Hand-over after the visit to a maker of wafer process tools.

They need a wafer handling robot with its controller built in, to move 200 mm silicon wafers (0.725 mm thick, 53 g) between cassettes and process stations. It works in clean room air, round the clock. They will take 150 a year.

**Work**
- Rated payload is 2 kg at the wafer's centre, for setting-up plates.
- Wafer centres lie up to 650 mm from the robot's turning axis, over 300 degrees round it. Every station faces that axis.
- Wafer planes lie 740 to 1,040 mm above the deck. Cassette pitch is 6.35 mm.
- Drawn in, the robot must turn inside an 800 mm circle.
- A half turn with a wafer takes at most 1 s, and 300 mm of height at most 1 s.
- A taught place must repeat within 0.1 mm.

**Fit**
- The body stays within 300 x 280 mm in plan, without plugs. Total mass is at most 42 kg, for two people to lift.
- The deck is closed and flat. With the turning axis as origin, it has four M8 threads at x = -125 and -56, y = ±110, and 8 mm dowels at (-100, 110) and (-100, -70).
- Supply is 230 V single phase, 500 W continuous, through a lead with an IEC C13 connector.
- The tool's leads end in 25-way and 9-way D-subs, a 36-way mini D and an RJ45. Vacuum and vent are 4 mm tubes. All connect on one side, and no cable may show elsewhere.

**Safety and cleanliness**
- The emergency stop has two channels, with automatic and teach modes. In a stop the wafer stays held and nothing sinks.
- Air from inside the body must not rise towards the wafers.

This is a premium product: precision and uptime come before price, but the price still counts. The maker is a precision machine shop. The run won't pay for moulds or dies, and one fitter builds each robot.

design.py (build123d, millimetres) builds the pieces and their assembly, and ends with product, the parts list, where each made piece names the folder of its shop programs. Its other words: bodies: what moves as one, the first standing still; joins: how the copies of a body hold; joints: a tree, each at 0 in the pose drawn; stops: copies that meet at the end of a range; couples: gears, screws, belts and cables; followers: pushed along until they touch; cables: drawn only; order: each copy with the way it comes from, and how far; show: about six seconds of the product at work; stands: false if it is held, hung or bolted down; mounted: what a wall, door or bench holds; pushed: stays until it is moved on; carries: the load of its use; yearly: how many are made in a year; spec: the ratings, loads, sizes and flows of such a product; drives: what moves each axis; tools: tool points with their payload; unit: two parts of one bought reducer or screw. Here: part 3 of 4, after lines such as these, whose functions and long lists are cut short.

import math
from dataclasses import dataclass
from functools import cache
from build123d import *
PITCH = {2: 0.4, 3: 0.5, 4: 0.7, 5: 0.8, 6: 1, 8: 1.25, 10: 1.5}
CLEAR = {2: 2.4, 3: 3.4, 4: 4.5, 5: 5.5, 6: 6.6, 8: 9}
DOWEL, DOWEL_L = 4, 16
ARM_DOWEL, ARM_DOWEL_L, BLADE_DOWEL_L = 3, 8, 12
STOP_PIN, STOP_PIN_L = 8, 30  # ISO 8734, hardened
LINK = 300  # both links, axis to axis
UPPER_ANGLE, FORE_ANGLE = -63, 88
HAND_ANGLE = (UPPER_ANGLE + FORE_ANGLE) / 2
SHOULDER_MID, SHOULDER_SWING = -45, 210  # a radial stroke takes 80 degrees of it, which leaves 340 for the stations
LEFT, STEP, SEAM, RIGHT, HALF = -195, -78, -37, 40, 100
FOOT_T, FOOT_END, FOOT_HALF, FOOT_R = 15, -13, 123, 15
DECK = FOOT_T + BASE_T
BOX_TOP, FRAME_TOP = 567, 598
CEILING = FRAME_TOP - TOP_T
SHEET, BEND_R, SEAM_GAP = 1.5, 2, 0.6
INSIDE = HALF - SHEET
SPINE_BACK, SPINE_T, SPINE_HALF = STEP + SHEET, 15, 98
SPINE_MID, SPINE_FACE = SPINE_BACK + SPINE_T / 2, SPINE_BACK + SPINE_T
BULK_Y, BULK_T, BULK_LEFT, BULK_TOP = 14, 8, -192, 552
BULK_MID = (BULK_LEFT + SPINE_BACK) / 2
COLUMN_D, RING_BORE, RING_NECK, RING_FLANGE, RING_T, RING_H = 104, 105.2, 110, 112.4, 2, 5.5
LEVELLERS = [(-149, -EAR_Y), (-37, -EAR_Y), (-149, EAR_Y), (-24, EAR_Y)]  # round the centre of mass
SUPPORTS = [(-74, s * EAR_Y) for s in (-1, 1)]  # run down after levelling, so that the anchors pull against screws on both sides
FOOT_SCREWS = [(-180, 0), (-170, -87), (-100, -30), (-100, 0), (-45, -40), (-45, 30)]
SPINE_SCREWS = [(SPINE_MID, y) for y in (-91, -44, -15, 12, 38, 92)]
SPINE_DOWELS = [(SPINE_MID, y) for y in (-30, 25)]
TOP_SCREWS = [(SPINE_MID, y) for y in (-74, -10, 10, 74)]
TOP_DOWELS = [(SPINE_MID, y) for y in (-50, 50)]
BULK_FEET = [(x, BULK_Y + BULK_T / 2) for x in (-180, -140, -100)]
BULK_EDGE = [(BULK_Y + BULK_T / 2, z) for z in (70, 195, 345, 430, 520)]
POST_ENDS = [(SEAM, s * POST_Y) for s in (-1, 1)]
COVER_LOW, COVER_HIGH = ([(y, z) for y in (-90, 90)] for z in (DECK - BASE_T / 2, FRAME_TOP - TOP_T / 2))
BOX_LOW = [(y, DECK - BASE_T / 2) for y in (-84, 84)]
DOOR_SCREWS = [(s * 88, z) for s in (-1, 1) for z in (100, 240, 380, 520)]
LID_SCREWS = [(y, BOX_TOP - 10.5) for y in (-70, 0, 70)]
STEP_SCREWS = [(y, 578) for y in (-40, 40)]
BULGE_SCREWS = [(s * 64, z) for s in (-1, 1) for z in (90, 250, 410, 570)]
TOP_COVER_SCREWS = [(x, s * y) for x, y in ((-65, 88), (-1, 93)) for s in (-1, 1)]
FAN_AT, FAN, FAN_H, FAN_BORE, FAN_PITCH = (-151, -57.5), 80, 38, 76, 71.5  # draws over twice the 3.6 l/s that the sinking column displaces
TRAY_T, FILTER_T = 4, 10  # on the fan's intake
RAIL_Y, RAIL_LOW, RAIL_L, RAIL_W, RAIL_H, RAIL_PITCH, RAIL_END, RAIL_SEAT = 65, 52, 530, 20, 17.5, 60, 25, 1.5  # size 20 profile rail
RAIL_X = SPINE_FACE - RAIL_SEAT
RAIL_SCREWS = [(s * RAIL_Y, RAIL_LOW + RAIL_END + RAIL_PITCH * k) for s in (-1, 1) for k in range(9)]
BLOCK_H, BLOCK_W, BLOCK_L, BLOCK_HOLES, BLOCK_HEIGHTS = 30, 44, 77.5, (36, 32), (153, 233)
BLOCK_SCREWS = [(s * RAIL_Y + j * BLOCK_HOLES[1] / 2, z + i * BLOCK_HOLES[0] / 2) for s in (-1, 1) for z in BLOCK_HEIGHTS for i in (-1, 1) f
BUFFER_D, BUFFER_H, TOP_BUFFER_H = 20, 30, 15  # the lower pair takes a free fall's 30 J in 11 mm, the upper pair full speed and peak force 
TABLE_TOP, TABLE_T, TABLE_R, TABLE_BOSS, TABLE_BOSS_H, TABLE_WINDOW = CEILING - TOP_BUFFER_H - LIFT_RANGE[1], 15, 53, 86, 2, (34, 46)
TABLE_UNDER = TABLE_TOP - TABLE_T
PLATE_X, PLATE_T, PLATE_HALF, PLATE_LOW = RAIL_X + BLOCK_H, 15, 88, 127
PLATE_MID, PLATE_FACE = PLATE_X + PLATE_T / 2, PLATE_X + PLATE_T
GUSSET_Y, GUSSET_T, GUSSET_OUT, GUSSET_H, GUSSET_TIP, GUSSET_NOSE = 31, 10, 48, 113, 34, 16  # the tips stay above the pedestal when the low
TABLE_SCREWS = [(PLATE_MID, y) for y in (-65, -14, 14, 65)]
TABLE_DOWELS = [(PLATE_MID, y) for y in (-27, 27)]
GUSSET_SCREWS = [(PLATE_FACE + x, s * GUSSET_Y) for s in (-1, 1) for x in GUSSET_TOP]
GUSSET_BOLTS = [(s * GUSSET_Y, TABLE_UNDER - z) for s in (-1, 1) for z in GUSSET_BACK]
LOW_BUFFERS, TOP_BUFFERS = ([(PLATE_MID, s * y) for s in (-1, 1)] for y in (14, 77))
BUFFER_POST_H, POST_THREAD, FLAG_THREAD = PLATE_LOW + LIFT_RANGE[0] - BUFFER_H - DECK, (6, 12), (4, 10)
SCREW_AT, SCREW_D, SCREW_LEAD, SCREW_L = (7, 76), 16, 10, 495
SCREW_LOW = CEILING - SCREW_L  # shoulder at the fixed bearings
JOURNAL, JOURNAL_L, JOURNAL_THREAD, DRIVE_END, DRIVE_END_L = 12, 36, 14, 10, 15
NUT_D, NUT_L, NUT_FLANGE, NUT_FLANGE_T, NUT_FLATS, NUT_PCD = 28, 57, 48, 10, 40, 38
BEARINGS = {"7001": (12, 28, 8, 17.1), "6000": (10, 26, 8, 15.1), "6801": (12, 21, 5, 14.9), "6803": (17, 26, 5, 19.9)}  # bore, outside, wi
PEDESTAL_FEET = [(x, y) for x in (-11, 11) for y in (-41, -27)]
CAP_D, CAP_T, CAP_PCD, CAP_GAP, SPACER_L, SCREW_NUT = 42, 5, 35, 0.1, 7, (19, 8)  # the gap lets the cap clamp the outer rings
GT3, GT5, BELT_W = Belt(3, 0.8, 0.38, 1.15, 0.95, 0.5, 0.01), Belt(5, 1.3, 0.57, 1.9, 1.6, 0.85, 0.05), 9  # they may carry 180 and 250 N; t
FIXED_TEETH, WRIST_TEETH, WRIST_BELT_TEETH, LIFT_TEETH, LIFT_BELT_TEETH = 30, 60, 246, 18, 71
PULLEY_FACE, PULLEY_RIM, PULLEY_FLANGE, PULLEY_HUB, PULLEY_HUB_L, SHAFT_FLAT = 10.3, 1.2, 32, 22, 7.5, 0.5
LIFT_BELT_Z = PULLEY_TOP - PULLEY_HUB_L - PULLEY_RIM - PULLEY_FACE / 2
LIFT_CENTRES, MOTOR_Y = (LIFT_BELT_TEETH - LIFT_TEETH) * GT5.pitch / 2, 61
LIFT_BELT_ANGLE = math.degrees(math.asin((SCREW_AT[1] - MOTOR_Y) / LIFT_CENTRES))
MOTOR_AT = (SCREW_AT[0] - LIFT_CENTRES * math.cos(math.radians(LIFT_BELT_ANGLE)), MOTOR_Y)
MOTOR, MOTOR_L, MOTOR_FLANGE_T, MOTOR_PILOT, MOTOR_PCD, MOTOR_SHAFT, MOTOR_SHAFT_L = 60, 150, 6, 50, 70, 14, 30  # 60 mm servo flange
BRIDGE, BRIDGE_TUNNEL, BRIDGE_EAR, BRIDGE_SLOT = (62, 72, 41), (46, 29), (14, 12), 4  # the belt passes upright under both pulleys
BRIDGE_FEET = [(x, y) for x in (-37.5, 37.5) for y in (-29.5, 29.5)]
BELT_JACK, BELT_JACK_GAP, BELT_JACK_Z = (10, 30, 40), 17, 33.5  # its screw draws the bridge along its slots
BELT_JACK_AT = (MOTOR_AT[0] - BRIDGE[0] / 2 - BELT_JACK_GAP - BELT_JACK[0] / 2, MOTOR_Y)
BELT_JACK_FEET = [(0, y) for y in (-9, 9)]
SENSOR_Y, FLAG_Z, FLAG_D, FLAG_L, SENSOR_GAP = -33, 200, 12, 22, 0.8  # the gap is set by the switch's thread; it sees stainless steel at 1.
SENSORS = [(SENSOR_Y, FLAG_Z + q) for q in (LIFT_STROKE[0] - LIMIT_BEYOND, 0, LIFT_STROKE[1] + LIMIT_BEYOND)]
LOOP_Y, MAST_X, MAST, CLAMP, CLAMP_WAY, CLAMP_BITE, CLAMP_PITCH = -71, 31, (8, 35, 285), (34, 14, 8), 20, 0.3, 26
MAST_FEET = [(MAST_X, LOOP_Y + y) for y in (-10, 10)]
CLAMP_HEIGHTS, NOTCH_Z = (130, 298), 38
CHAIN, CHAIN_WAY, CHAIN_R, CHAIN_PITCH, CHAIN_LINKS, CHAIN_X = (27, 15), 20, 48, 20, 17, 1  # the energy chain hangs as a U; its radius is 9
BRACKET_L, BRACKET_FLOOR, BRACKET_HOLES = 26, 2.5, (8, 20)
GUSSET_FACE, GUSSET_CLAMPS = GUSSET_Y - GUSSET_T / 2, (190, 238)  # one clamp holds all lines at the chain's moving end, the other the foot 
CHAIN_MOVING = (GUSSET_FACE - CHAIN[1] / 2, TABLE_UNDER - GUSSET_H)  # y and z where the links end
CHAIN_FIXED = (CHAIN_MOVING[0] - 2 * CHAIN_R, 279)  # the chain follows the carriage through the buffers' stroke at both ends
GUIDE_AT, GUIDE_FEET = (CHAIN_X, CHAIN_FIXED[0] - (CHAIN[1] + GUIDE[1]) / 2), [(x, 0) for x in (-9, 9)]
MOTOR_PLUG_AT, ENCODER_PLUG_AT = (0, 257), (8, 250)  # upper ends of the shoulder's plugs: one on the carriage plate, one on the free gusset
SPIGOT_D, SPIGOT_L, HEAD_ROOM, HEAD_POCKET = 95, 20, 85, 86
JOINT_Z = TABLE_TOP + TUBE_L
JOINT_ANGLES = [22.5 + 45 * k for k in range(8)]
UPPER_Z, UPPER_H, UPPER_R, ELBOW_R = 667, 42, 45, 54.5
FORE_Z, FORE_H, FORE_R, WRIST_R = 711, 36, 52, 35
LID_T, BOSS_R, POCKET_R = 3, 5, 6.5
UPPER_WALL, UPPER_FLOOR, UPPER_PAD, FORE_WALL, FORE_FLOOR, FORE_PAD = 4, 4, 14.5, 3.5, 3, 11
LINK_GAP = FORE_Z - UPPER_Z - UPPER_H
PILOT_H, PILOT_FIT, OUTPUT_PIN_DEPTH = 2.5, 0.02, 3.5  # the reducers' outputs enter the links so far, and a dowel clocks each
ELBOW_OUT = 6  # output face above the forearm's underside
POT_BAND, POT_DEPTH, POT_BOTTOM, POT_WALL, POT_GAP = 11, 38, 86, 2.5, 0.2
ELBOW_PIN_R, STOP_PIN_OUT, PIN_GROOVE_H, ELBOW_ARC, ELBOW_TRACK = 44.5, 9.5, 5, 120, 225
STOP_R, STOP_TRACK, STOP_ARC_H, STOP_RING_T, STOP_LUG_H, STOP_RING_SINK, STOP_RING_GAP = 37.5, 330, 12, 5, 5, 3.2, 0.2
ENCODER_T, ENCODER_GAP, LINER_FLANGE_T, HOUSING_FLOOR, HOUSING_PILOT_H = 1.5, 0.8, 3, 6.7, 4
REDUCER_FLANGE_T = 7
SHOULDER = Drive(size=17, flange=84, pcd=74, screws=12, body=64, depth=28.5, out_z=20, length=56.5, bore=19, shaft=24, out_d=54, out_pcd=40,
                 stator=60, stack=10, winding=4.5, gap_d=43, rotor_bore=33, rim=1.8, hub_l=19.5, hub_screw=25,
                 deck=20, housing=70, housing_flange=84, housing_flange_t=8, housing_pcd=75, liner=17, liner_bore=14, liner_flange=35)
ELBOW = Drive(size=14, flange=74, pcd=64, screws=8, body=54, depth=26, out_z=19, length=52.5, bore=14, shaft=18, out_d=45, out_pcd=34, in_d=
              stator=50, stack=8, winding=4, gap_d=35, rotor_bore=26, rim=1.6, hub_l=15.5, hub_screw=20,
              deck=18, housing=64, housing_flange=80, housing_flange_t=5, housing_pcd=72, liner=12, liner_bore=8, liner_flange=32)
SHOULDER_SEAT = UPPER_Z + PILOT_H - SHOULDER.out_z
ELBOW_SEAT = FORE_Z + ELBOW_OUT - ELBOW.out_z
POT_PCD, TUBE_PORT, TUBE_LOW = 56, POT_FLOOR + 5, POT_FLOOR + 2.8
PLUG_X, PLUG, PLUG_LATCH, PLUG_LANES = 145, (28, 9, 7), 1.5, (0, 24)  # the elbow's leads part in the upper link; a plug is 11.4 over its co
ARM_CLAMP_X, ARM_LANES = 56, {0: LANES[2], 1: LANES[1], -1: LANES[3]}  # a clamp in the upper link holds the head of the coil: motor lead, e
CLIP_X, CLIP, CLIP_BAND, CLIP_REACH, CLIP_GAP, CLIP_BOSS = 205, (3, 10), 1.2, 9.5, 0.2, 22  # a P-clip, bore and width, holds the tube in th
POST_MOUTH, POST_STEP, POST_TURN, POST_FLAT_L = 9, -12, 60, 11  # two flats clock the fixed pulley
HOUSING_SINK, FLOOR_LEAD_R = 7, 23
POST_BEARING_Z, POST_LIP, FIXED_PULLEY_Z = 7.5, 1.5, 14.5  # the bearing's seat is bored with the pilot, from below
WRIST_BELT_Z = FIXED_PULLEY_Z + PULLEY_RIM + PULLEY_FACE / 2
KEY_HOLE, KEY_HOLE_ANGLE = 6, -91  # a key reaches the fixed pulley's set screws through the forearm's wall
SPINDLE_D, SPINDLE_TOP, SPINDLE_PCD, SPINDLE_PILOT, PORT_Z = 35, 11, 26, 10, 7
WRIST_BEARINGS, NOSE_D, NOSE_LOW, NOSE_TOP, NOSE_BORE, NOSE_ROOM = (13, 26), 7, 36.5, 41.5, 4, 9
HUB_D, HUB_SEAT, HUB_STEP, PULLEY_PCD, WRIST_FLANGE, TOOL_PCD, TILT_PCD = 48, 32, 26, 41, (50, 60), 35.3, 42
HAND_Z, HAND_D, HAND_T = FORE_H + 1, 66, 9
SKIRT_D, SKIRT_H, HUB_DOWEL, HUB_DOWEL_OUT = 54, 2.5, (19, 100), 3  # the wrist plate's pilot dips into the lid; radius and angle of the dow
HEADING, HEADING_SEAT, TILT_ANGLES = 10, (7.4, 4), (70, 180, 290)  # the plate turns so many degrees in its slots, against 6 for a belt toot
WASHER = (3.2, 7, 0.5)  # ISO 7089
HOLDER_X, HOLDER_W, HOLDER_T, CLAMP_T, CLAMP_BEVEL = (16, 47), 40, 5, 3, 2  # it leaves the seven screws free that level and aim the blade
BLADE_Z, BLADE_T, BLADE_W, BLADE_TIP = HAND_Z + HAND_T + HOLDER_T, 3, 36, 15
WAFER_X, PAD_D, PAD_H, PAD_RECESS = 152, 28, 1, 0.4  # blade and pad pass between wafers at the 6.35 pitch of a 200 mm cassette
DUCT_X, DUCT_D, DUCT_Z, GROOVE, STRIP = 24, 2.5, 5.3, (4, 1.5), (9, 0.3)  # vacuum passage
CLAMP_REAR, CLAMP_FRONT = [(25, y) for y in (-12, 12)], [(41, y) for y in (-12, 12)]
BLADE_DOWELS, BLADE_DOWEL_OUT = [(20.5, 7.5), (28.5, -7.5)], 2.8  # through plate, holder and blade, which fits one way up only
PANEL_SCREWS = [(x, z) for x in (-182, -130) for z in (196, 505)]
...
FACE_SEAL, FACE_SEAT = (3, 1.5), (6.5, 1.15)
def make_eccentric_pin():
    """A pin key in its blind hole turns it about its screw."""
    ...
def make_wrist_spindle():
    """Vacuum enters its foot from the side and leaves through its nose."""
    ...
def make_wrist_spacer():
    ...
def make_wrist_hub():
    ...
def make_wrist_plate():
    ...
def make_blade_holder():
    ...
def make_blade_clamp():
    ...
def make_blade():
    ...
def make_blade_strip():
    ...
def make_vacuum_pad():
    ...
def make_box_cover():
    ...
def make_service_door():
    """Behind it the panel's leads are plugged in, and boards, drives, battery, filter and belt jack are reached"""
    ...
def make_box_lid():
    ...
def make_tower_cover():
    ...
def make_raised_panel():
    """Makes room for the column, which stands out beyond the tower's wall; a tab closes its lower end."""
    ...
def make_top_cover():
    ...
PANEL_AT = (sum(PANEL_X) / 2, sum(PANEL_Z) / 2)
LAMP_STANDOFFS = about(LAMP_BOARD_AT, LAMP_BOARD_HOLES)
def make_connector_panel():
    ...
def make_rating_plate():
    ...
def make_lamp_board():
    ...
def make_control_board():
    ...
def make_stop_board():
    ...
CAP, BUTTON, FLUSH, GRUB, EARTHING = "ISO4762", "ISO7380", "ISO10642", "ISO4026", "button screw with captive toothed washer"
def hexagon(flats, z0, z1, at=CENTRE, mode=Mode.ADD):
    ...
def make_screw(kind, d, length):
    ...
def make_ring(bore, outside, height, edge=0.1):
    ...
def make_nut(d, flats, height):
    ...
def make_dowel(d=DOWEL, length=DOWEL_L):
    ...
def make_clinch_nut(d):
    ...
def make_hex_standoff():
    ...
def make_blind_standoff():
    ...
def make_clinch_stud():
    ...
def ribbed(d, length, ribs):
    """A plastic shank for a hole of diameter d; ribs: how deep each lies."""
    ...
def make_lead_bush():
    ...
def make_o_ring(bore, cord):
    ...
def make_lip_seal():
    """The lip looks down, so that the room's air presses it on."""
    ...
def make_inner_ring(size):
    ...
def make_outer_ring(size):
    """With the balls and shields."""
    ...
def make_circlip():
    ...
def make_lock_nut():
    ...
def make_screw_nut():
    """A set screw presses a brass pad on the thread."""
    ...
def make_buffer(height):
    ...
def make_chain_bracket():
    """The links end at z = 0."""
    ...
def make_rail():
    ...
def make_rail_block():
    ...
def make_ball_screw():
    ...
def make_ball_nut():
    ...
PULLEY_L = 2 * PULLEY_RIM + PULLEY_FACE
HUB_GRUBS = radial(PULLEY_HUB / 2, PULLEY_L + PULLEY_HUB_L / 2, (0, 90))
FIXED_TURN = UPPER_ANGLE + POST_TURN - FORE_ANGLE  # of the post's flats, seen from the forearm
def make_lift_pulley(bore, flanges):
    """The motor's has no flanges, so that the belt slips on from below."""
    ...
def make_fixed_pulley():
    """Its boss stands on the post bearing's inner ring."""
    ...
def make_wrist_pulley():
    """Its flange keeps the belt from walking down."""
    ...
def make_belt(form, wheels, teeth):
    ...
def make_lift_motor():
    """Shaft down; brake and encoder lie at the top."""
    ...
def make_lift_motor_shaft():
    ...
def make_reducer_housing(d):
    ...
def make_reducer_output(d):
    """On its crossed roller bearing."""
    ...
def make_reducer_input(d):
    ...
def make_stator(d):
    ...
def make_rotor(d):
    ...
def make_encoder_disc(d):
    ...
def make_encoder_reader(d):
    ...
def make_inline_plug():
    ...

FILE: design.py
def make_tube_clip():
    """Its screw draws the legs together."""
    r, end, legs = CLIP[0] / 2, CLIP_REACH + CLIP[1] / 2, 2 * CLIP_BAND + CLIP_GAP
    with BuildPart() as clip:
        with BuildSketch(Plane.YZ):
            Rectangle(end, legs, align=(Align.MAX, Align.MIN))
            with Locations((0, CLIP_BAND + r)):
                Circle(CLIP_BAND + r)
                Circle(r, mode=Mode.SUBTRACT)
            with Locations((0, CLIP_BAND)):
                Rectangle(end, CLIP_GAP, align=(Align.MAX, Align.MIN), mode=Mode.SUBTRACT)
        extrude(amount=CLIP[1] / 2, both=True)
        drill(top(legs, [(0, -CLIP_REACH)]), CLEAR[4], legs)
    return clip.part


def make_proximity_switch():
    with BuildPart() as switch:
        disc(8, -30, 0)
    return switch.part


def make_push_in_fitting():
    with BuildPart() as fitting:
        disc(3, -3, 0)
        hexagon(5.5, 0, 3)
        disc(6, 3, 11)
        drill(top(11, CENTRE), 3.1, 8)
        drill(top(11, CENTRE), 1.5, 14)
    return fitting.part


def supply_threads(volts):
    return under(0, grid(*SUPPLIES[volts][1]))


def make_supply(volts):
    (length, width, height), _, d, _ = SUPPLIES[volts]
    with BuildPart() as supply:
        Box(length, width, height, align=LOW)
        block((length / 2 - 17, length / 2), (-width / 2, width / 2), (10, height), Mode.SUBTRACT)
        block((length / 2 - 15, length / 2 - 2), (8 - width / 2, width / 2 - 8), (10, 24))  # terminals under their cover
        with Locations((-10, 0, height)), GridLocations(8, 1, int(length / 14), 1):  # vents
            Box(3, width - 20, 2, mode=Mode.SUBTRACT)
        drill(supply_threads(volts), d, d + 1)
    return supply.part


def make_servo_drive():
    with BuildPart() as amp:
        Box(*AMP[:2], 3, align=LOW)
        Box(AMP[0] - 22, AMP[1], AMP[2], align=LOW)
        with Locations((0, 0, AMP[2])), GridLocations(*AMP_PLUGS, 2, 3):  # keyed plugs: 48 V and motor, STO and battery, bus and encoder
            Box(*AMP_PLUG, align=LOW)
        drill(top(3, [(s * AMP_PITCH / 2, 0) for s in (-1, 1)]), CLEAR[4], 3)
    return amp.part


def make_shunt_regulator():
    """Burns what the drives feed back: 45 J each time the loaded column comes down."""
    with BuildPart() as shunt:
        Box(*SHUNT[:2], 3, align=LOW)
        Box(SHUNT[0] - 22, *SHUNT[1:], align=LOW)
        with Locations((0, 0, SHUNT[2])), GridLocations(8, 1, 8, 1):  # fins
            Box(4, SHUNT[1], 16, mode=Mode.SUBTRACT)
        drill(top(3, [(s * SHUNT_PITCH / 2, 0) for s in (-1, 1)]), CLEAR[4], 3)
    return shunt.part


def make_vacuum_valve():
    with BuildPart() as valve:
        Box(*VALVE, align=LOW)
        with Locations(*south(-VALVE[1] / 2, [(x, VALVE[2] / 2) for x in (-12, 0, 12)])):  # ports
            Cylinder(4, 6, align=LOW)
        block((-10, 10), (VALVE[1] / 2, VALVE[1] / 2 + 16), (1, VALVE[2] - 1))  # coil
        drill(top(VALVE[2], [(s * VALVE_PITCH / 2, 0) for s in (-1, 1)]), CLEAR[3], VALVE[2])
    return valve.part


def make_encoder_battery():
    with BuildPart() as battery:
        Box(*BATTERY, align=LOW)
        Box(BATTERY[0] / 2, BATTERY_PITCH + 8, 2, align=LOW)
        drill(top(2, [(0, s * BATTERY_PITCH / 2) for s in (-1, 1)]), CLEAR[3], 2)
    return battery.part


def make_fan_frame():
    with BuildPart() as frame:
        with BuildSketch():
            RectangleRounded(FAN, FAN, 4)
            Circle(FAN_BORE / 2, mode=Mode.SUBTRACT)
        extrude(amount=FAN_H)
        disc(FAN / 2, 0, 3)
        with PolarLocations(0, 2, 45, 180):
            Box(FAN, 3, 3, align=LOW)
        drill(top(FAN_H, grid(FAN_PITCH, FAN_PITCH)), CLEAR[4], FAN_H)
    return frame.part


def make_fan_rotor():
    with BuildPart() as rotor:
        disc(FAN / 2, 3.2, FAN_H - 2)
        with Locations(*[Rot(0, 0, 360 * k / 7) * Pos(27, 0, FAN_H / 2) * Rot(50, 0, 0) for k in range(7)]):
            Box(18, 24, 1)
    return rotor.part


def make_filter_tray():
    with BuildPart() as tray:
        with BuildSketch():
            RectangleRounded(FAN, FAN, 4)
        extrude(amount=TRAY_T)
        disc(FAN, TRAY_T, TRAY_T + FILTER_T)
        disc(FAN_BORE, 0, TRAY_T + FILTER_T, mode=Mode.SUBTRACT)
        with PolarLocations(0, 4, 0, 180):  # the mat lies on these ribs
            Box(FAN_BORE + 2, 2, TRAY_T, align=LOW)
        drill(top(TRAY_T, grid(FAN_PITCH, FAN_PITCH)), CLEAR[4], TRAY_T)
    return tray.part


def make_filter():
    """Lifts out of its tray, through the service door."""
    with BuildPart() as pad:
        disc(FAN_BORE, 0, FILTER_T)
    return pad.part


def make_earth_lug():
    with BuildPart() as terminal:
        disc(8, 0, 1)
        block((-2, 2), (3, 15), (0, 1))
        block((-2, 2), (8, 15), (1, 4))
        drill(top(1, CENTRE), 4.3, 1)
    return terminal.part


def make_socket(name):
    _, pitch, shell, rear = SOCKETS[name]
    with BuildPart() as socket:
        with BuildSketch():
            RectangleRounded(12.5, pitch + 6, 1)
        extrude(amount=1)
        with BuildSketch(Plane.XY.offset(1)) as outline:
            Polygon((-4, -shell / 2), (4, 1.4 - shell / 2), (4, shell / 2 - 1.4), (-4, shell / 2), align=None)
            fillet(outline.vertices(), 2)
        extrude(amount=5)
        with Locations((0, 0, 6)), GridLocations(2.84, 2.77, 2, int((shell - 5) / 2.77)):
            Box(1, 1, 6, mode=Mode.SUBTRACT)
        with BuildSketch():
            RectangleRounded(SHELL_W, rear, 1)
        extrude(amount=-12)
        drill(top(1, [(0, s * pitch / 2) for s in (-1, 1)]), 3.2, 1)
    return socket.part


def make_jack_post():
    """It is turned from the front; a D-sub's rear shell keeps the nut from turning."""
    flats, height, stud = JACK_POST
    with BuildPart() as post:
        hexagon(flats, 0, height)
        disc(3, -stud, 0)
        drill(top(height, CENTRE), 2.8, 4)
    return post.part


def make_modular_jack():
    with BuildPart() as jack:
        Box(JACK[0] + 1.6, JACK[1] + 1.6, 1.5, align=LOW)
        Box(*JACK, 24, align=HIGH)
        for s in (-1, 1):  # sprung barbs
            with BuildSketch(Plane.YZ):
                Polygon(*[(s * y, z) for y, z in ((JACK[1] / 2, -SHEET), (JACK[1] / 2, -8), (JACK[1] / 2 + 0.7, -SHEET))[::s]], align=None)
            extrude(amount=3, both=True)
            block((-JACK[0], JACK[0]), (s * (JACK[1] / 2 - 1.8), s * (JACK[1] / 2 - 0.8)), (-16, -0.3), Mode.SUBTRACT)
        block((-5.9, 5.9), (-3, 4), (-12, 2), Mode.SUBTRACT)
        block((-3, 3), (-5.5, -3), (-12, 2), Mode.SUBTRACT)
    return jack.part


def make_toggle_switch(poles):
    half = {1: 4, 2: 5.75}[poles]
    with BuildPart() as switch:
        block((-half, half), (-6.5, 6.5), (-SHEET - 11, -SHEET))
        disc(6, -SHEET, 7)
        with Locations((0, 0, 7)):
            Cone(1.3, 1.9, 12, align=LOW)
    return switch.part


def make_bulkhead_fitting():
    with BuildPart() as fitting:
        hexagon(11, 0, 4)
        disc(9, 4, 7)
        disc(8, -14, 0)
        disc(4.1, -14, 7, mode=Mode.SUBTRACT)
    return fitting.part


def make_mains_module():
    """IEC 60320 C14 inlet, fuse drawer and two-pole switch, with the line filter behind."""
    with BuildPart() as module:
        with BuildSketch():
            RectangleRounded(*INLET, 12)
        extrude(amount=3)
        with BuildSketch():
            RectangleRounded(*INLET_BODY, 2)
        extrude(amount=-50)
        with BuildSketch(Plane.XY.offset(3)) as mouth:
            with Locations((-11, 0)):
                Rectangle(16.5, 24)
            chamfer(mouth.vertices().group_by(Axis.X)[0], 4.5)
        extrude(amount=-16, mode=Mode.SUBTRACT)
        with Locations((-9, -7, -13), (-9, 7, -13), (-13, 0, -13)):
            Box(4, 2, 13, align=LOW)
        block((-0.5, 7), (-11, 11), (3, 3.8))
        block((9, 19), (-9.5, 9.5), (3, 6))
        countersink(top(3, [(s * INLET_PITCH / 2, 0) for s in (-1, 1)]), 3, 3)
    return module.part


def make_light_pipe():
    with BuildPart() as pipe:
        revolve(half_section([(0, 0), (1.9, 0), (1.9, 0.8, 0.5), (0, 0.8)]), Axis.Z)
        ribbed(LAMP_D, 8, (SHEET / 2, SHEET + 0.4))
    return pipe.part


# ================================================================ where everything stands
ELBOW_XY = polar(LINK, UPPER_ANGLE)
WRIST_XY = about(ELBOW_XY, [polar(LINK, FORE_ANGLE)])[0]
UPPER = Pos(0, 0, UPPER_Z) * Rot(0, 0, UPPER_ANGLE)
FORE = Pos(*ELBOW_XY, FORE_Z) * Rot(0, 0, FORE_ANGLE)
WRIST = FORE * Pos(LINK, 0, 0)
HAND = Pos(*WRIST_XY, FORE_Z) * Rot(0, 0, HAND_ANGLE)
AT_SHOULDER = Pos(0, 0, SHOULDER_SEAT)
AT_ELBOW = UPPER * Pos(LINK, 0, ELBOW_SEAT - UPPER_Z)
AT_POT = UPPER * Pos(LINK, 0, -POT_DEPTH)
AT_IDLER = FORE * Pos(*IDLER_AT, 0)
LIFT_BELT = Pos(*MOTOR_AT, LIFT_BELT_Z) * Rot(0, 0, LIFT_BELT_ANGLE)
MOTOR_PULLEY, SCREW_PULLEY = (LIFT_BELT * Pos(x, 0, -PULLEY_L / 2) * Rot(0, 0, tooth_phase(GT5, LIFT_WHEELS, k) + 120 * k) for k, (x, _, _) in enumerate(LIFT_WHEELS))
FIXED_PULLEY = FORE * Pos(0, 0, FIXED_PULLEY_Z) * Rot(0, 0, FIXED_TURN)
MOTOR_Z, FIXED_LOW = DECK + BRIDGE[2], SCREW_LOW - 2 * BEARINGS["7001"][2]
HAND_TOP = HAND_Z + HAND_T
LAMP_BACK = PANEL_FACE + STANDOFF + BOARD_T

CONTROL_POSTS, STOP_POSTS = west(SPINE_BACK, about(CONTROL_AT, CONTROL_HOLES)), south(BULK_Y, about(STOP_AT, STOP_HOLES))
EARTH_STUDS = north(-HALF, [PANEL_EARTH]) + [east(LEFT, [DOOR_EARTH])[0] * Rot(0, 0, 90)]
EARTH_POINTS = south(BULK_Y, [EARTH_AT, BOND_AT]) + EARTH_STUDS
JOINTS = {"Shoulder": (SHOULDER, AT_SHOULDER, 0), "Elbow": (ELBOW, AT_ELBOW, 22.5)}  # sizes, place, turn of the reducer's flange


def lifted(places, by):
    return [p * Pos(0, 0, by) for p in places]


def on_panel(points):
    return south(PANEL_FACE, points)


def behind_panel(points):
    return north(-HALF, points)


SCREWS = {  # standard, thread, length, places
    "Foot screw": (CAP, 6, 16, under(8, FOOT_SCREWS)),
    "Levelling screw": (GRUB, 10, 12, top(12, LEVELLERS)),
    "Support screw": (GRUB, 10, 12, top(12, SUPPORTS)),
    "Spine screw": (CAP, 6, 16, under(FOOT_T + 6.2, SPINE_SCREWS)),
    "Pedestal screw": (CAP, 6, 16, under(FOOT_T + 6.2, about(SCREW_AT, PEDESTAL_FEET))),
    "Buffer post screw": (CAP, 6, 12, under(FOOT_T + 6.2, LOW_BUFFERS)),
    "Bulkhead foot screw": (CAP, 4, 16, under(FOOT_T + 4.5, BULK_FEET)),
    "Bulkhead edge screw": (CAP, 4, 20, east(SPINE_FACE - 6, BULK_EDGE)),
    "Mast screw": (CAP, 4, 16, under(FOOT_T + 4.5, MAST_FEET)),
    "Guide screw": (CAP, 4, 16, under(FOOT_T + 4.5, about(GUIDE_AT, GUIDE_FEET))),
    "Jack foot screw": (CAP, 4, 16, under(FOOT_T + 4.5, about(BELT_JACK_AT, BELT_JACK_FEET))),
    "Jack screw": (CAP, 4, 35, west(BELT_JACK_AT[0] - BELT_JACK[0] / 2, [(MOTOR_Y, DECK + BELT_JACK_Z)])),
    "Post foot screw": (CAP, 3, 12, under(FOOT_T + 4, POST_ENDS)),
    "Post head screw": (CAP, 3, 12, top(FRAME_TOP - 6, POST_ENDS)),
    "Top plate screw": (CAP, 6, 16, top(FRAME_TOP - 7, TOP_SCREWS)),
    "Rail screw": (CAP, 5, 20, east(RAIL_X + RAIL_H - 8.5, RAIL_SCREWS)),
    "Bearing cap screw": (CAP, 3, 10, top(SCREW_LOW + CAP_T, about(SCREW_AT, circle_of(CAP_PCD, 4, 45)))),
    "Bridge screw": (CAP, 5, 20, top(DECK + BRIDGE_EAR[1], about(MOTOR_AT, BRIDGE_FEET))),
    "Lift motor screw": (CAP, 5, 12, top(MOTOR_Z + MOTOR_FLANGE_T, about(MOTOR_AT, circle_of(MOTOR_PCD, 4, 45)))),
    "Fixed clamp screw": (BUTTON, 3, 16, west(MAST_X - MAST[0] / 2 - CLAMP[2], clamp_screws(LOOP_Y, CLAMP_HEIGHTS))),
    "Fixed bracket screw": (FLUSH, 3, 8, north(CHAIN_FIXED[0] - CHAIN[1] / 2 + BRACKET_FLOOR, bracket_screws(CHAIN_FIXED))),
    "Motor supply screw": (FLUSH, 4, 12, south(BULK_Y, SUPPLY_SCREWS[48])),
    "Logic supply screw": (FLUSH, 3, 10, north(BULK_Y + BULK_T, SUPPLY_SCREWS[24])),
    "Drive screw": (CAP, 4, 10, south(BULK_Y - 3, AMP_SCREWS)),
    "Shunt screw": (CAP, 4, 10, north(BULK_Y + BULK_T + 3, SHUNT_SCREWS)),
    "Earth screw": (CAP, 4, 8, lifted(EARTH_POINTS[:2], LOCK_WASHER[2] + 1)),
    "Stop board screw": (CAP, 3, 6, lifted(STOP_POSTS, STANDOFF + BOARD_T)),
    "Control board screw": (CAP, 3, 6, lifted(CONTROL_POSTS, STANDOFF + BOARD_T)),
    "Lamp board screw": (CAP, 3, 5, north(LAMP_BACK, LAMP_STANDOFFS)),
    "Valve screw": (CAP, 3, 20, west(SPINE_BACK - VALVE[2], VALVE_SCREWS)),
    "Battery screw": (CAP, 3, 8, west(SPINE_BACK - 2, BATTERY_SCREWS)),
    "Fan screw": (CAP, 4, 50, top(DECK + FAN_H + TRAY_T, FAN_SCREWS)),
    "Inlet screw": (FLUSH, 3, 10, lifted(on_panel(INLET_SCREWS), 3)),
    "Front seam screw": (BUTTON, 3, 8, south(-HALF, seam_screws(-1) + seam_screws(1))),
    "Rear seam screw": (BUTTON, 3, 8, north(HALF, seam_screws(-1) + seam_screws(1))),
    "Box screw": (EARTHING, 3, 6, west(LEFT, BOX_LOW + LID_SCREWS) + west(STEP, STEP_SCREWS)),
    "Door screw": (BUTTON, 3, 6, west(LEFT - SHEET, DOOR_SCREWS)),
    "Tower screw": (EARTHING, 3, 6, east(RIGHT, COVER_LOW + COVER_HIGH)),
    "Raised panel screw": (EARTHING, 4, 6, east(RIGHT + SHEET, BULGE_SCREWS)),
    "Top cover screw": (EARTHING, 4, 8, top(FRAME_TOP + SHEET, TOP_COVER_SCREWS)),
    "Panel screw": (BUTTON, 3, 6, on_panel(PANEL_SCREWS)),
    "Screw pulley grub": (GRUB, 4, 6, within(SCREW_PULLEY, lifted(HUB_GRUBS, DRIVE_END / 2 - SHAFT_FLAT + 6 - PULLEY_HUB / 2))),
    "Motor pulley grub": (GRUB, 4, 4, within(MOTOR_PULLEY, lifted(HUB_GRUBS, MOTOR_SHAFT / 2 - SHAFT_FLAT + 4 - PULLEY_HUB / 2))),
    "Block screw": (CAP, 5, 12, east(PLATE_FACE - 8, BLOCK_SCREWS)),
    "Table screw": (CAP, 6, 20, top(TABLE_TOP + TABLE_BOSS_H - 9, TABLE_SCREWS)),
    "Gusset top screw": (CAP, 5, 16, top(TABLE_TOP + TABLE_BOSS_H - 9, GUSSET_SCREWS)),
    "Gusset back screw": (CAP, 5, 20, west(PLATE_X + 6, GUSSET_BOLTS)),
    "Flag screw": (CAP, 4, 16, east(PLATE_FACE - 6, [(SENSOR_Y, FLAG_Z)])),
    "Moving bracket screw": (FLUSH, 3, 8, south(CHAIN_MOVING[0] + CHAIN[1] / 2 - BRACKET_FLOOR, bracket_screws(CHAIN_MOVING))),
    "Gusset clamp screw": (BUTTON, 3, 16, south(GUSSET_FACE - CLAMP[2], clamp_screws(CHAIN_X, GUSSET_CLAMPS))),
    "Ball nut screw": (CAP, 5, 20, under(TABLE_UNDER - NUT_FLANGE_T, NUT_SCREWS)),
    "Column foot screw": (CAP, 5, 25, under(TABLE_UNDER, TUBE_SCREWS)),
    "Column joint screw": (FLUSH, 4, 10, radial(COLUMN_D / 2 - JOINT_SUNK, JOINT_Z - SPIGOT_L / 2, JOINT_ANGLES)),
    "Shoulder flange screw": (CAP, 3, 16, within(AT_SHOULDER, top(STOP_FLOOR - STOP_RING_SINK, circle_of(SHOULDER.pcd, SHOULDER.screws)))),
    "Shoulder housing screw": (CAP, 4, 20, within(AT_SHOULDER, top(-HOUSING_SINK, circle_of(SHOULDER.housing_pcd, 4, 45)))),
    "Elbow flange screw": (CAP, 3, 12, within(AT_ELBOW, top(REDUCER_FLANGE_T, circle_of(ELBOW.pcd, ELBOW.screws, JOINTS["Elbow"][2])))),
    "Elbow housing screw": (CAP, 3, 10, within(AT_ELBOW, under(-ELBOW.deck - ELBOW.housing_flange_t, circle_of(ELBOW.housing_pcd, 4, 45)))),
    "Upper link screw": (CAP, 3, 16, within(UPPER, top(UPPER_PAD, circle_of(SHOULDER.out_pcd, SHOULDER.screws)))),
    "Arm clamp screw": (BUTTON, 3, 16, within(UPPER, top(UPPER_PAD + CLAMP[2], ARM_CLAMP_SCREWS))),
    "Upper lid screw": (FLUSH, 3, 8, within(UPPER, top(UPPER_H, UPPER_BOSSES + ELBOW_LID_SCREWS))),
    "Pot screw": (FLUSH, 3, 8, within(AT_POT, under(0, circle_of(POT_PCD, 4, 45)))),
    "Fixed pulley grub": (GRUB, 4, 6, within(FIXED_PULLEY, radial(ELBOW.liner / 2 - SHAFT_FLAT + 6, PULLEY_L / 2, (0, 90)))),
    "Key hole plug": (GRUB, KEY_HOLE, 6, within(FORE, radial(FORE_R - 0.2, WRIST_BELT_Z, [KEY_HOLE_ANGLE]))),
    "Fore link screw": (CAP, 3, 8, within(FORE, top(FORE_PAD, circle_of(ELBOW.out_pcd, ELBOW.screws)))),
    "Fore lid screw": (FLUSH, 3, 8, within(FORE, top(FORE_H, FORE_LID_SCREWS))),
    "Idler screw": (CAP, 3, 20, within(FORE, top(IDLER_TOP, IDLER_SCREW))),
    "Tube clip screw": (BUTTON, 4, 8, within(FORE, top(FORE_PAD + 2 * CLIP_BAND + CLIP_GAP, CLIP_SCREW))),
    "Spindle screw": (FLUSH, 3, 8, within(WRIST, under(0, circle_of(SPINDLE_PCD, 4, 45)))),
    "Wrist pulley screw": (CAP, 3, 16, within(HAND, under(HUB_STEP - PULLEY_FACE, circle_of(PULLEY_PCD, 4)))),
    "Wrist plate screw": (CAP, 3, 10, within(HAND, top(HAND_TOP - HEADING_SEAT[1] + WASHER[2], circle_of(TOOL_PCD, 4, 45)))),
    "Tilt screw": (GRUB, 3, 6, within(HAND, top(HAND_Z + 7, TILT_SCREWS))),
    "Duct plug": (GRUB, 4, 4, within(HAND, radial(HAND_D / 2 - 0.3, HAND_Z + DUCT_Z, [0]))),
    "Blade rear screw": (FLUSH, 3, 16, within(HAND, top(BLADE_Z + BLADE_T + CLAMP_T, CLAMP_REAR))),
    "Blade front screw": (FLUSH, 3, 10, within(HAND, top(BLADE_Z + BLADE_T + CLAMP_T, CLAMP_FRONT))),
}
for joint, (d, place, _) in JOINTS.items():
    SCREWS |= {
        f"{joint} hub screw": (CAP, 3, d.hub_screw, within(place, under(d.hub_low - ENCODER_T, circle_of(d.in_pcd, 6)))),
        f"{joint} reader screw": (CAP, 2, 6, within(place, top(d.floor + ENCODER_T, circle_of(d.reader_pcd, 3)))),
        f"{joint} liner screw": (FLUSH, 3, 8, within(place, under(d.under - LINER_FLANGE_T, circle_of(d.liner_pcd, 4, 45))))}

PLACES = {name: places for name, (*_, places) in SCREWS.items()} | {
    "Spine dowel": top(DECK - DOWEL_L / 2, SPINE_DOWELS),
    "Top dowel": top(CEILING - DOWEL_L / 2, TOP_DOWELS),
    "Table dowel": top(TABLE_UNDER - DOWEL_L / 2, TABLE_DOWELS),
    "Shoulder dowel": within(UPPER, top(PILOT_H - OUTPUT_PIN_DEPTH, SHOULDER.dowel)),
    "Elbow dowel": within(FORE, top(ELBOW_OUT - OUTPUT_PIN_DEPTH, ELBOW.dowel)),
    "Wrist dowel": within(HAND, top(HAND_Z + 1 + HUB_DOWEL_OUT - ARM_DOWEL_L, WRIST_DOWEL)),
    "Blade dowel": within(HAND, top(BLADE_Z + BLADE_DOWEL_OUT - BLADE_DOWEL_L, BLADE_DOWELS)),
    "Seam post": top(DECK, POST_ENDS),
    "Rail": top(RAIL_LOW, [(RAIL_X, s * RAIL_Y) for s in (-1, 1)]),
    "Rail block": [Pos(RAIL_X, s * RAIL_Y, z) for s in (-1, 1) for z in BLOCK_HEIGHTS],
    "Gusset": top(TABLE_UNDER, [(PLATE_FACE, s * GUSSET_Y) for s in (-1, 1)]),
    "Buffer post": top(DECK, LOW_BUFFERS),
    "Buffer": top(DECK + BUFFER_POST_H, LOW_BUFFERS),
    "Top buffer": under(CEILING, TOP_BUFFERS),
    "Cable clamp": [*[p * Rot(0, 0, 90) for p in west(MAST_X - MAST[0] / 2, [(LOOP_Y, z) for z in CLAMP_HEIGHTS])],
                    *[p * Rot(0, 0, 180) for p in south(GUSSET_FACE, [(CHAIN_X, z) for z in GUSSET_CLAMPS])], UPPER * Pos(ARM_CLAMP_X, 0, UPPER_PAD) * Rot(0, 0, 90)],
    "Chain bracket": [Pos(CHAIN_X, *CHAIN_FIXED) * Rot(0, 0, 180), Pos(CHAIN_X, *CHAIN_MOVING)],
    "Lift sensor": east(PLATE_X - FLAG_L - SENSOR_GAP, SENSORS),
    "Sensor nut": west(SPINE_BACK, SENSORS),
    "Servo drive": south(BULK_Y, [(BULK_MID, z) for z in AMP_HEIGHTS]),
    "Stop board standoff": STOP_POSTS,
    "Control board standoff": CONTROL_POSTS,
    "Lamp board standoff": north(PANEL_FACE, LAMP_STANDOFFS),
    "Panel clinch nut": north(-INSIDE, PANEL_SCREWS),
    "Lid clinch nut": east(LEFT + 2 * SHEET, LID_SCREWS),
    "Door clinch nut": east(LEFT + SHEET, DOOR_SCREWS),
    "Tower clinch nut": west(RIGHT - SHEET, BULGE_SCREWS),
    "Light pipe": on_panel(LAMPS),
    "Jack post": lifted(on_panel(SOCKET_STUDS), 1),
    "Socket nut": behind_panel(SOCKET_STUDS),
    "Inlet nut": behind_panel(INLET_SCREWS),
    "Switch nut": on_panel(ROW[:2]),
    "Vacuum fitting": on_panel(ROW[2:]),
    "Fitting nut": behind_panel(ROW[2:]),
    "Earth stud": lifted(EARTH_STUDS, -SHEET),
    "Earth nut": lifted(EARTH_STUDS, LOCK_WASHER[2] + 1),
    "Earth lock washer": EARTH_POINTS,
    "Earth lug": lifted(EARTH_POINTS, LOCK_WASHER[2]),
    "Lead bush": within(AT_ELBOW, lead_holes(ELBOW)),
    "Elbow plug": within(UPPER, top(UPPER_FLOOR, [(PLUG_X, y) for y in PLUG_LANES])),
    "Shoulder bush": within(AT_SHOULDER, lead_holes(SHOULDER)),
    "Shoulder plug": [*east(PLATE_FACE, [MOTOR_PLUG_AT]), north(-GUSSET_FACE, [ENCODER_PLUG_AT])[0] * Rot(0, 0, 90)],
    "Wrist plate washer": within(HAND, top(HAND_TOP - HEADING_SEAT[1], circle_of(TOOL_PCD, 4, 45))),
    "Duct seal": within(HAND, [Pos(DUCT_X, 0, z) for z in (HAND_TOP + FACE_SEAT[1] / 2, BLADE_Z - FACE_SEAT[1] / 2)]),
}
BEARING_PLACES = {  # size, places
    "Thrust bearing": ("7001", [Pos(*SCREW_AT, FIXED_LOW + k * BEARINGS["7001"][2]) for k in (0, 1)]),
    "Tail bearing": ("6000", top(CEILING, [SCREW_AT])),
    "Post bearing": ("6801", [FORE * Pos(0, 0, POST_BEARING_Z)]),
    "Idler bearing": ("6803", [AT_IDLER * Pos(0, 0, z) for z in (IDLER_LOW, WRIST_BELT_Z)]),
    "Wrist bearing": ("6803", [WRIST * Pos(0, 0, z) for z in WRIST_BEARINGS])}
PLACES |= {f"{name} {ring}": places for name, (_, places) in BEARING_PLACES.items() for ring in ("inner", "outer")}
PLACES["Wrist bearing inner"] = [WRIST * Pos(0, 0, z) for z in WRIST_INNER_RINGS]


def copies(name, piece):
    return [place * piece for place in PLACES[name]]


def screws(name):
    return copies(name, make_screw(*SCREWS[name][:3]))


if __name__ == "__main__":
    assembly = Compound(children=[
        Location() * make_foot_plate(),  # Foot plate-1
        Pos(0, 0, FOOT_T) * make_base_plate(),  # Base plate-1
        Pos(0, 0, DECK) * make_spine(),  # Spine-1
        Pos(0, 0, DECK) * make_bulkhead(),  # Bulkhead-1
        Pos(0, 0, CEILING) * make_top_plate(),  # Top plate-1
        Pos(MAST_X, LOOP_Y, DECK) * make_cable_mast(),  # Cable mast-1
        Pos(*SCREW_AT, DECK) * make_screw_pedestal(),  # Screw pedestal-1
        Pos(*SCREW_AT, SCREW_LOW) * make_bearing_cap(),  # Bearing cap-1
        Pos(*SCREW_AT, FIXED_LOW - SPACER_L) * make_screw_spacer(),  # Screw spacer-1
        Pos(*GUIDE_AT, DECK) * make_chain_guide(),  # Chain guide-1
        Pos(*BELT_JACK_AT, DECK) * make_belt_jack(),  # Belt jack-1
        Pos(*MOTOR_AT, DECK) * make_motor_bridge(),  # Motor bridge-1
        Location() * make_box_cover(),  # Box cover-1
        Location() * make_service_door(),  # Service door-1
        Location() * make_box_lid(),  # Box lid-1
        Location() * make_tower_cover(),  # Tower cover-1
        Location() * make_raised_panel(),  # Raised panel-1
        Pos(0, 0, FRAME_TOP) * make_top_cover(),  # Top cover-1
        Pos(0, 0, FRAME_TOP - RING_T) * make_gap_ring(),  # Gap ring-1
        south(-HALF, [PANEL_AT])[0] * make_connector_panel(),  # Connector panel-1
        south(-HALF, [LABEL_AT])[0] * make_rating_plate(),  # Rating plate-1
        south(LAMP_BACK, [LAMP_BOARD_AT])[0] * make_lamp_board(),  # Lamp board-1
        west(SPINE_BACK - STANDOFF, [CONTROL_AT])[0] * Rot(0, 0, -90) * make_control_board(),  # Control board-1
        south(BULK_Y - STANDOFF, [STOP_AT])[0] * make_stop_board(),  # Stop board-1
        Pos(0, 0, PLATE_LOW) * make_carriage_plate(),  # Carriage plate-1
        Pos(0, 0, TABLE_UNDER) * make_carriage_table(),  # Carriage table-1
        west(PLATE_X, [(SENSOR_Y, FLAG_Z)])[0] * make_sensor_flag(),  # Sensor flag-1
        Pos(0, 0, TABLE_TOP) * make_column_tube(),  # Column tube-1
        AT_SHOULDER * make_column_head(),  # Column head-1
        AT_SHOULDER * make_stop_ring(),  # Stop ring-1
        AT_SHOULDER * Pos(0, 0, STOP_FLOOR) * Rot(0, 0, SHOULDER_MID) * make_stop_buffer(),  # Stop buffer-1
        AT_SHOULDER * make_shoulder_housing(),  # Shoulder housing-1
        AT_SHOULDER * make_shoulder_hub(),  # Shoulder hub-1
        AT_SHOULDER * make_cable_tube(),  # Cable tube-1
        UPPER * make_upper_link(),  # Upper link-1
        UPPER * Pos(0, 0, UPPER_H - LID_T) * make_upper_lid(),  # Upper lid-1
        UPPER * Pos(0, 0, UPPER_H - LID_T) * make_elbow_lid(),  # Elbow lid-1
        AT_ELBOW * make_elbow_housing(),  # Elbow housing-1
        AT_ELBOW * make_elbow_hub(),  # Elbow hub-1
        AT_ELBOW * Rot(0, 0, POST_TURN) * make_elbow_post(),  # Elbow post-1
        AT_POT * make_elbow_pot(),  # Elbow pot-1
        FORE * Pos(0, 0, -LINK_GAP) * make_elbow_buffer(),  # Elbow buffer-1
        FORE * make_fore_link(),  # Fore link-1
        FORE * Pos(0, 0, FORE_H - LID_T) * make_fore_lid(),  # Fore lid-1
        AT_IDLER * make_eccentric_pin(),  # Eccentric pin-1
        WRIST * make_wrist_spindle(),  # Wrist spindle-1
        WRIST * Pos(0, 0, WRIST_BEARINGS[0] + WRIST_WIDTH) * make_wrist_spacer(),  # Wrist spacer-1
        HAND * make_wrist_hub(),  # Wrist hub-1
        HAND * Pos(0, 0, HAND_Z) * make_wrist_plate(),  # Wrist plate-1
        HAND * Pos(0, 0, HAND_TOP) * make_blade_holder(),  # Blade holder-1
        HAND * Pos(0, 0, BLADE_Z) * make_blade(),  # Blade-1
        HAND * Pos(0, 0, BLADE_Z + BLADE_T - STRIP[1]) * make_blade_strip(),  # Blade strip-1
        HAND * Pos(WAFER_X, 0, BLADE_Z + BLADE_T) * make_vacuum_pad(),  # Vacuum pad-1
        HAND * Pos(0, 0, BLADE_Z + BLADE_T) * make_blade_clamp(),  # Blade clamp-1
        SCREW_PULLEY * Pos(0, 0, SCREW_LOW - SCREW_PULLEY.position.Z) * make_ball_screw(),  # Ball screw-1
        Pos(*SCREW_AT, TABLE_UNDER - NUT_FLANGE_T) * make_ball_nut(),  # Ball nut-1
        Pos(*MOTOR_AT, MOTOR_Z) * make_lift_motor(),  # Lift motor-1
        MOTOR_PULLEY * Pos(0, 0, MOTOR_Z - MOTOR_PULLEY.position.Z) * make_lift_motor_shaft(),  # Lift motor shaft-1
        Pos(*SCREW_AT, CEILING + BEARINGS["6000"][2]) * make_circlip(),  # Circlip-1
        HAND * Pos(0, 0, HUB_STEP - PULLEY_FACE) * make_wrist_pulley(),  # Wrist pulley-1
        WRIST * Pos(0, 0, WRIST_INNER_RINGS[1] + WRIST_WIDTH) * make_lock_nut(),  # Lock nut-1
        WRIST * radial(SPINDLE_D / 2, PORT_Z, [180])[0] * make_push_in_fitting(),  # Push in fitting-1
        FORE * Pos(CLIP_X, 0, FORE_PAD) * make_tube_clip(),  # Tube clip-1
        Pos(*FAN_AT, DECK) * make_fan_frame(),  # Fan frame-1
        Pos(*FAN_AT, DECK) * make_fan_rotor(),  # Fan rotor-1
        Pos(*FAN_AT, DECK + FAN_H) * make_filter_tray(),  # Filter tray-1
        Pos(*FAN_AT, DECK + FAN_H + TRAY_T) * make_filter(),  # Filter-1
        west(SPINE_BACK, [BATTERY_AT])[0] * Rot(0, 0, -90) * make_encoder_battery(),  # Encoder battery-1
        west(SPINE_BACK, [VALVE_AT])[0] * Rot(0, 0, -90) * make_vacuum_valve(),  # Vacuum valve-1
        on_panel([(SOCKET_X, JACK_Z)])[0] * make_modular_jack(),  # Modular jack-1
        on_panel(ROW)[0] * make_toggle_switch(2),  # Mode switch-1
        on_panel(ROW)[1] * make_toggle_switch(1),  # Toggle switch-1
        on_panel([INLET_AT])[0] * make_mains_module(),  # Mains module-1
        Pos(*SCREW_AT, FIXED_LOW - SPACER_L - SCREW_NUT[1]) * make_screw_nut(),  # Screw nut-1
        MOTOR_PULLEY * make_lift_pulley(MOTOR_SHAFT, False),  # Motor pulley-1

        SCREW_PULLEY * make_lift_pulley(DRIVE_END, True),  # Screw pulley-1
        FIXED_PULLEY * make_fixed_pulley(),  # Fixed pulley-1
        LIFT_BELT * make_belt(GT5, LIFT_WHEELS, LIFT_BELT_TEETH),  # Lift belt-1
        FORE * Pos(0, 0, WRIST_BELT_Z) * make_belt(GT3, WRIST_WHEELS, WRIST_BELT_TEETH),  # Wrist belt-1
        HAND * Pos(0, 0, HAND_Z + 1) * make_lip_seal(),  # Wrist seal-1
        UPPER * Pos(*ELBOW_PIN[0], UPPER_H - LID_T + STOP_PIN_OUT - STOP_PIN_L) * make_dowel(STOP_PIN, STOP_PIN_L),  # Elbow stop pin-1
        north(BULK_Y + BULK_T, [(BULK_MID, SUPPLIES[48][3])])[0] * Rot(0, 0, -90) * make_supply(48),  # Motor supply-1
        north(BULK_Y + BULK_T, [(BULK_MID, SHUNT_Z)])[0] * make_shunt_regulator(),  # Shunt regulator-1
        south(BULK_Y, [(BULK_MID, SUPPLIES[24][3])])[0] * Rot(0, 0, 90) * make_supply(24),  # Logic supply-1
        on_panel([(SOCKET_X, SOCKETS["Signal socket"][0])])[0] * make_socket("Signal socket"),  # Signal socket-1
        on_panel([(SOCKET_X, SOCKETS["Pendant socket"][0])])[0] * make_socket("Pendant socket"),  # Pendant socket-1
        on_panel([(SOCKET_X, SOCKETS["Stop socket"][0])])[0] * make_socket("Stop socket"),  # Stop socket-1
        AT_SHOULDER * make_reducer_housing(SHOULDER),  # Shoulder reducer-1
        AT_SHOULDER * Rot(0, 0, UPPER_ANGLE) * make_reducer_output(SHOULDER),  # Shoulder output-1
        AT_SHOULDER * make_reducer_input(SHOULDER),  # Shoulder wave generator-1
        AT_SHOULDER * make_stator(SHOULDER),  # Shoulder stator-1
        AT_SHOULDER * make_rotor(SHOULDER),  # Shoulder rotor-1
        AT_SHOULDER * make_encoder_disc(SHOULDER),  # Shoulder encoder disc-1
        AT_SHOULDER * make_encoder_reader(SHOULDER),  # Shoulder encoder reader-1
        AT_ELBOW * Rot(0, 0, JOINTS["Elbow"][2]) * make_reducer_housing(ELBOW),  # Elbow reducer-1
        AT_ELBOW * Rot(0, 0, FORE_ANGLE - UPPER_ANGLE) * make_reducer_output(ELBOW),  # Elbow output-1
        AT_ELBOW * make_reducer_input(ELBOW),  # Elbow wave generator-1
        AT_ELBOW * make_stator(ELBOW),  # Elbow stator-1
        AT_ELBOW * make_rotor(ELBOW),  # Elbow rotor-1
        AT_ELBOW * make_encoder_disc(ELBOW),  # Elbow encoder disc-1
        AT_ELBOW * make_encoder_reader(ELBOW),  # Elbow encoder reader-1
        *copies("Seam post", make_seam_post()),  # Seam post
        *copies("Gusset", make_gusset()),  # Gusset
        *copies("Cable clamp", make_cable_clamp()),  # Cable clamp
        *copies("Rail", make_rail()),  # Rail
        *copies("Rail block", make_rail_block()),  # Rail block
        *copies("Buffer post", make_buffer_post()),  # Buffer post
        *copies("Buffer", make_buffer(BUFFER_H)),  # Buffer
        *copies("Top buffer", make_buffer(TOP_BUFFER_H)),  # Top buffer
        *copies("Chain bracket", make_chain_bracket()),  # Chain bracket
        *copies("Servo drive", make_servo_drive()),  # Servo drive
        *copies("Light pipe", make_light_pipe()),  # Light pipe
        *copies("Spine dowel", make_dowel()),  # Spine dowel
        *copies("Top dowel", make_dowel()),  # Top dowel
        *copies("Table dowel", make_dowel()),  # Table dowel
        *copies("Shoulder dowel", make_dowel(ARM_DOWEL, ARM_DOWEL_L)),  # Shoulder dowel
        *copies("Elbow dowel", make_dowel(ARM_DOWEL, ARM_DOWEL_L)),  # Elbow dowel
        *copies("Wrist dowel", make_dowel(ARM_DOWEL, ARM_DOWEL_L)),  # Wrist dowel
        *copies("Blade dowel", make_dowel(ARM_DOWEL, BLADE_DOWEL_L)),  # Blade dowel
        *copies("Lift sensor", make_proximity_switch()),  # Lift sensor
        *copies("Sensor nut", make_nut(8, 13, 4)),  # Sensor nut
        *copies("Stop board standoff", make_hex_standoff()),  # Stop board standoff
        *copies("Control board standoff", make_hex_standoff()),  # Control board standoff
        *copies("Lamp board standoff", make_blind_standoff()),  # Lamp board standoff
        *copies("Panel clinch nut", make_clinch_nut(3)),  # Panel clinch nut
        *copies("Lid clinch nut", make_clinch_nut(3)),  # Lid clinch nut
        *copies("Door clinch nut", make_clinch_nut(3)),  # Door clinch nut
        *copies("Tower clinch nut", make_clinch_nut(4)),  # Tower clinch nut
        *copies("Jack post", make_jack_post()),  # Jack post
        *copies("Socket nut", make_nut(3, 5.5, 2.4)),  # Socket nut
        *copies("Inlet nut", make_nut(3, 5.5, 2.4)),  # Inlet nut
        *copies("Switch nut", make_ring(6, 12, 4, 0.4)),  # Switch nut
        *copies("Vacuum fitting", make_bulkhead_fitting()),  # Vacuum fitting
        *copies("Fitting nut", make_nut(8, 11, 2.5)),  # Fitting nut
        *copies("Earth stud", make_clinch_stud()),  # Earth stud
        *copies("Earth nut", make_nut(4, 7, 3.2)),  # Earth nut
        *copies("Earth lock washer", make_ring(*LOCK_WASHER)),  # Earth lock washer
        *copies("Earth lug", make_earth_lug()),  # Earth lug
        *copies("Lead bush", make_lead_bush()),  # Lead bush
        *copies("Shoulder bush", make_lead_bush()),  # Shoulder bush
        *copies("Shoulder plug", make_inline_plug()),  # Shoulder plug
        *copies("Elbow plug", make_inline_plug()),  # Elbow plug
        *copies("Wrist plate washer", make_ring(*WASHER)),  # Wrist plate washer
        *copies("Duct seal", make_o_ring(*FACE_SEAL)),  # Duct seal
        *copies("Thrust bearing inner", make_inner_ring("7001")),  # Thrust bearing inner
        *copies("Thrust bearing outer", make_outer_ring("7001")),  # Thrust bearing outer
        *copies("Tail bearing inner", make_inner_ring("6000")),  # Tail bearing inner
        *copies("Tail bearing outer", make_outer_ring("6000")),  # Tail bearing outer
        *copies("Post bearing inner", make_inner_ring("6801")),  # Post bearing inner
        *copies("Post bearing outer", make_outer_ring("6801")),  # Post bearing outer
        *copies("Idler bearing inner", make_inner_ring("6803")),  # Idler bearing inner
        *copies("Idler bearing outer", make_outer_ring("6803")),  # Idler bearing outer
        *copies("Wrist bearing inner", make_inner_ring("6803")),  # Wrist bearing inner
        *copies("Wrist bearing outer", make_outer_ring("6803")),  # Wrist bearing outer
        *screws("Foot screw"),  # Foot screw
        *screws("Levelling screw"),  # Levelling screw
        *screws("Support screw"),  # Support screw
        *screws("Spine screw"),  # Spine screw
        *screws("Pedestal screw"),  # Pedestal screw
        *screws("Buffer post screw"),  # Buffer post screw
        *screws("Bulkhead foot screw"),  # Bulkhead foot screw
        *screws("Bulkhead edge screw"),  # Bulkhead edge screw
        *screws("Mast screw"),  # Mast screw
        *screws("Guide screw"),  # Guide screw
        *screws("Jack foot screw"),  # Jack foot screw
        *screws("Jack screw"),  # Jack screw
        *screws("Post foot screw"),  # Post foot screw
        *screws("Post head screw"),  # Post head screw
        *screws("Top plate screw"),  # Top plate screw
        *screws("Rail screw"),  # Rail screw
        *screws("Bearing cap screw"),  # Bearing cap screw
        *screws("Bridge screw"),  # Bridge screw
        *screws("Lift motor screw"),  # Lift motor screw
        *screws("Fixed clamp screw"),  # Fixed clamp screw
        *screws("Fixed bracket screw"),  # Fixed bracket screw
        *screws("Motor supply screw"),  # Motor supply screw
        *screws("Logic supply screw"),  # Logic supply screw
        *screws("Drive screw"),  # Drive screw
        *screws("Shunt screw"),  # Shunt screw
        *screws("Earth screw"),  # Earth screw
        *screws("Stop board screw"),  # Stop board screw
        *screws("Control board screw"),  # Control board screw
        *screws("Lamp board screw"),  # Lamp board screw
        *screws("Valve screw"),  # Valve screw
        *screws("Battery screw"),  # Battery screw
        *screws("Fan screw"),  # Fan screw
        *screws("Inlet screw"),  # Inlet screw
        *screws("Front seam screw"),  # Front seam screw
        *screws("Rear seam screw"),  # Rear seam screw
        *screws("Box screw"),  # Box screw
        *screws("Door screw"),  # Door screw
        *screws("Tower screw"),  # Tower screw
        *screws("Raised panel screw"),  # Raised panel screw
        *screws("Top cover screw"),  # Top cover screw
        *screws("Panel screw"),  # Panel screw
        *screws("Screw pulley grub"),  # Screw pulley grub
        *screws("Motor pulley grub"),  # Motor pulley grub
        *screws("Block screw"),  # Block screw
        *screws("Table screw"),  # Table screw
        *screws("Gusset top screw"),  # Gusset top screw
        *screws("Gusset back screw"),  # Gusset back screw
        *screws("Flag screw"),  # Flag screw
        *screws("Moving bracket screw"),  # Moving bracket screw
        *screws("Gusset clamp screw"),  # Gusset clamp screw
        *screws("Ball nut screw"),  # Ball nut screw
        *screws("Column foot screw"),  # Column foot screw
        *screws("Column joint screw"),  # Column joint screw
        *screws("Upper link screw"),  # Upper link screw
        *screws("Arm clamp screw"),  # Arm clamp screw
        *screws("Upper lid screw"),  # Upper lid screw
        *screws("Pot screw"),  # Pot screw
        *screws("Fixed pulley grub"),  # Fixed pulley grub
        *screws("Key hole plug"),  # Key hole plug
        *screws("Fore link screw"),  # Fore link screw
        *screws("Fore lid screw"),  # Fore lid screw
        *screws("Idler screw"),  # Idler screw
        *screws("Tube clip screw"),  # Tube clip screw
        *screws("Spindle screw"),  # Spindle screw
        *screws("Wrist pulley screw"),  # Wrist pulley screw
        *screws("Wrist plate screw"),  # Wrist plate screw
        *screws("Tilt screw"),  # Tilt screw
        *screws("Duct plug"),  # Duct plug
        *screws("Blade rear screw"),  # Blade rear screw
        *screws("Blade front screw"),  # Blade front screw
        *screws("Shoulder flange screw"),  # Shoulder flange screw
        *screws("Shoulder hub screw"),  # Shoulder hub screw
        *screws("Shoulder housing screw"),  # Shoulder housing screw
        *screws("Shoulder reader screw"),  # Shoulder reader screw
        *screws("Shoulder liner screw"),  # Shoulder liner screw
        *screws("Elbow flange screw"),  # Elbow flange screw
        *screws("Elbow hub screw"),  # Elbow hub screw
        *screws("Elbow housing screw"),  # Elbow housing screw
        *screws("Elbow reader screw"),  # Elbow reader screw
        *screws("Elbow liner screw"),  # Elbow liner screw
    ])


# ================================================================ the product
def every(*names):
    """All copies of the pieces named."""
    return [f"{name}-{k + 1}" for name in names for k in range(len(PLACES.get(name, "1")))]


def threads(places, d, depth, male=False, pitch=None):
    return [{"male": male, "d": d, "pitch": pitch or PITCH[d], "from": list(p.position), "to": list((p * Pos(0, 0, -depth)).position)} for p in places]


def made(name, material, finish, **more):
    return {name: {"folder": name.lower().replace(" ", "_"), "material": material, "finish": finish, **more}}


def bought(name, what, material, finish, grams, **more):
    return {name: {"bought": what, "material": material, "finish": finish, "grams": grams, **more}}


AL, AL_SHEET, STAINLESS, ACETAL = "aluminium 6061-T6", "aluminium 5052-H32", "stainless steel 303", "acetal (POM)"
BLACK, PANEL_GREY, ANODISED, BARE = "#0e0e11 paint", "#6b7382 paint", "#141417 anodised aluminium", "aluminium"
PIECES = {}
for material, finish, names in (
        (AL, "#2a2d31 anodised aluminium", ["Foot plate"]),
        (AL, BARE, ["Base plate", "Spine", "Bulkhead", "Top plate", "Seam post", "Cable mast", "Chain guide", "Screw pedestal", "Bearing cap", "Buffer post", "Motor bridge", "Belt jack", "Carriage plate",
                    "Carriage table", "Gusset", "Stop ring", "Shoulder housing", "Elbow housing", "Shoulder hub", "Elbow hub"]),
        (AL, ANODISED, ["Column tube", "Column head", "Wrist hub", "Wrist plate", "Blade holder", "Vacuum pad", "Blade clamp"]),
        (AL, BLACK, ["Upper link", "Upper lid", "Elbow lid", "Elbow pot", "Fore link", "Fore lid"]),
        (AL_SHEET, BLACK, ["Box cover", "Service door", "Box lid", "Tower cover", "Raised panel", "Top cover"]),
        (AL_SHEET, PANEL_GREY, ["Connector panel"]),
        (AL_SHEET, "#b9bfd0 anodised aluminium", ["Rating plate"]),
        (STAINLESS, "stainless steel", ["Screw spacer", "Sensor flag", "Elbow post", "Eccentric pin", "Wrist spacer"]),
        ("stainless steel 420", "stainless steel", ["Wrist spindle"]),
        ("stainless steel 304", "#141417 paint", ["Blade"]),
        ("stainless steel 304", "stainless steel", ["Blade strip"]),
        (ACETAL, "black plastic", ["Gap ring", "Cable clamp", "Cable tube"]),
        ("TPU", "#c98a2b plastic", ["Stop buffer"]),  # 95 Shore A
        ("TPU", "black plastic", ["Elbow buffer"]),  # 95 Shore A
        ("FR4", "green", ["Lamp board", "Control board", "Stop board"])):
    for name in names:
        PIECES |= made(name, material, finish)
PIECES["Wrist spindle"]["threads"] = threads(top(NOSE_LOW, CENTRE), WRIST_BORE, SPINDLE_THREAD[1], True, SPINDLE_THREAD[0])
PIECES["Spine"]["threads"] = threads(within(Pos(0, 0, -DECK), east(SPINE_FACE, SENSORS)), 8, SPINE_T, pitch=1)
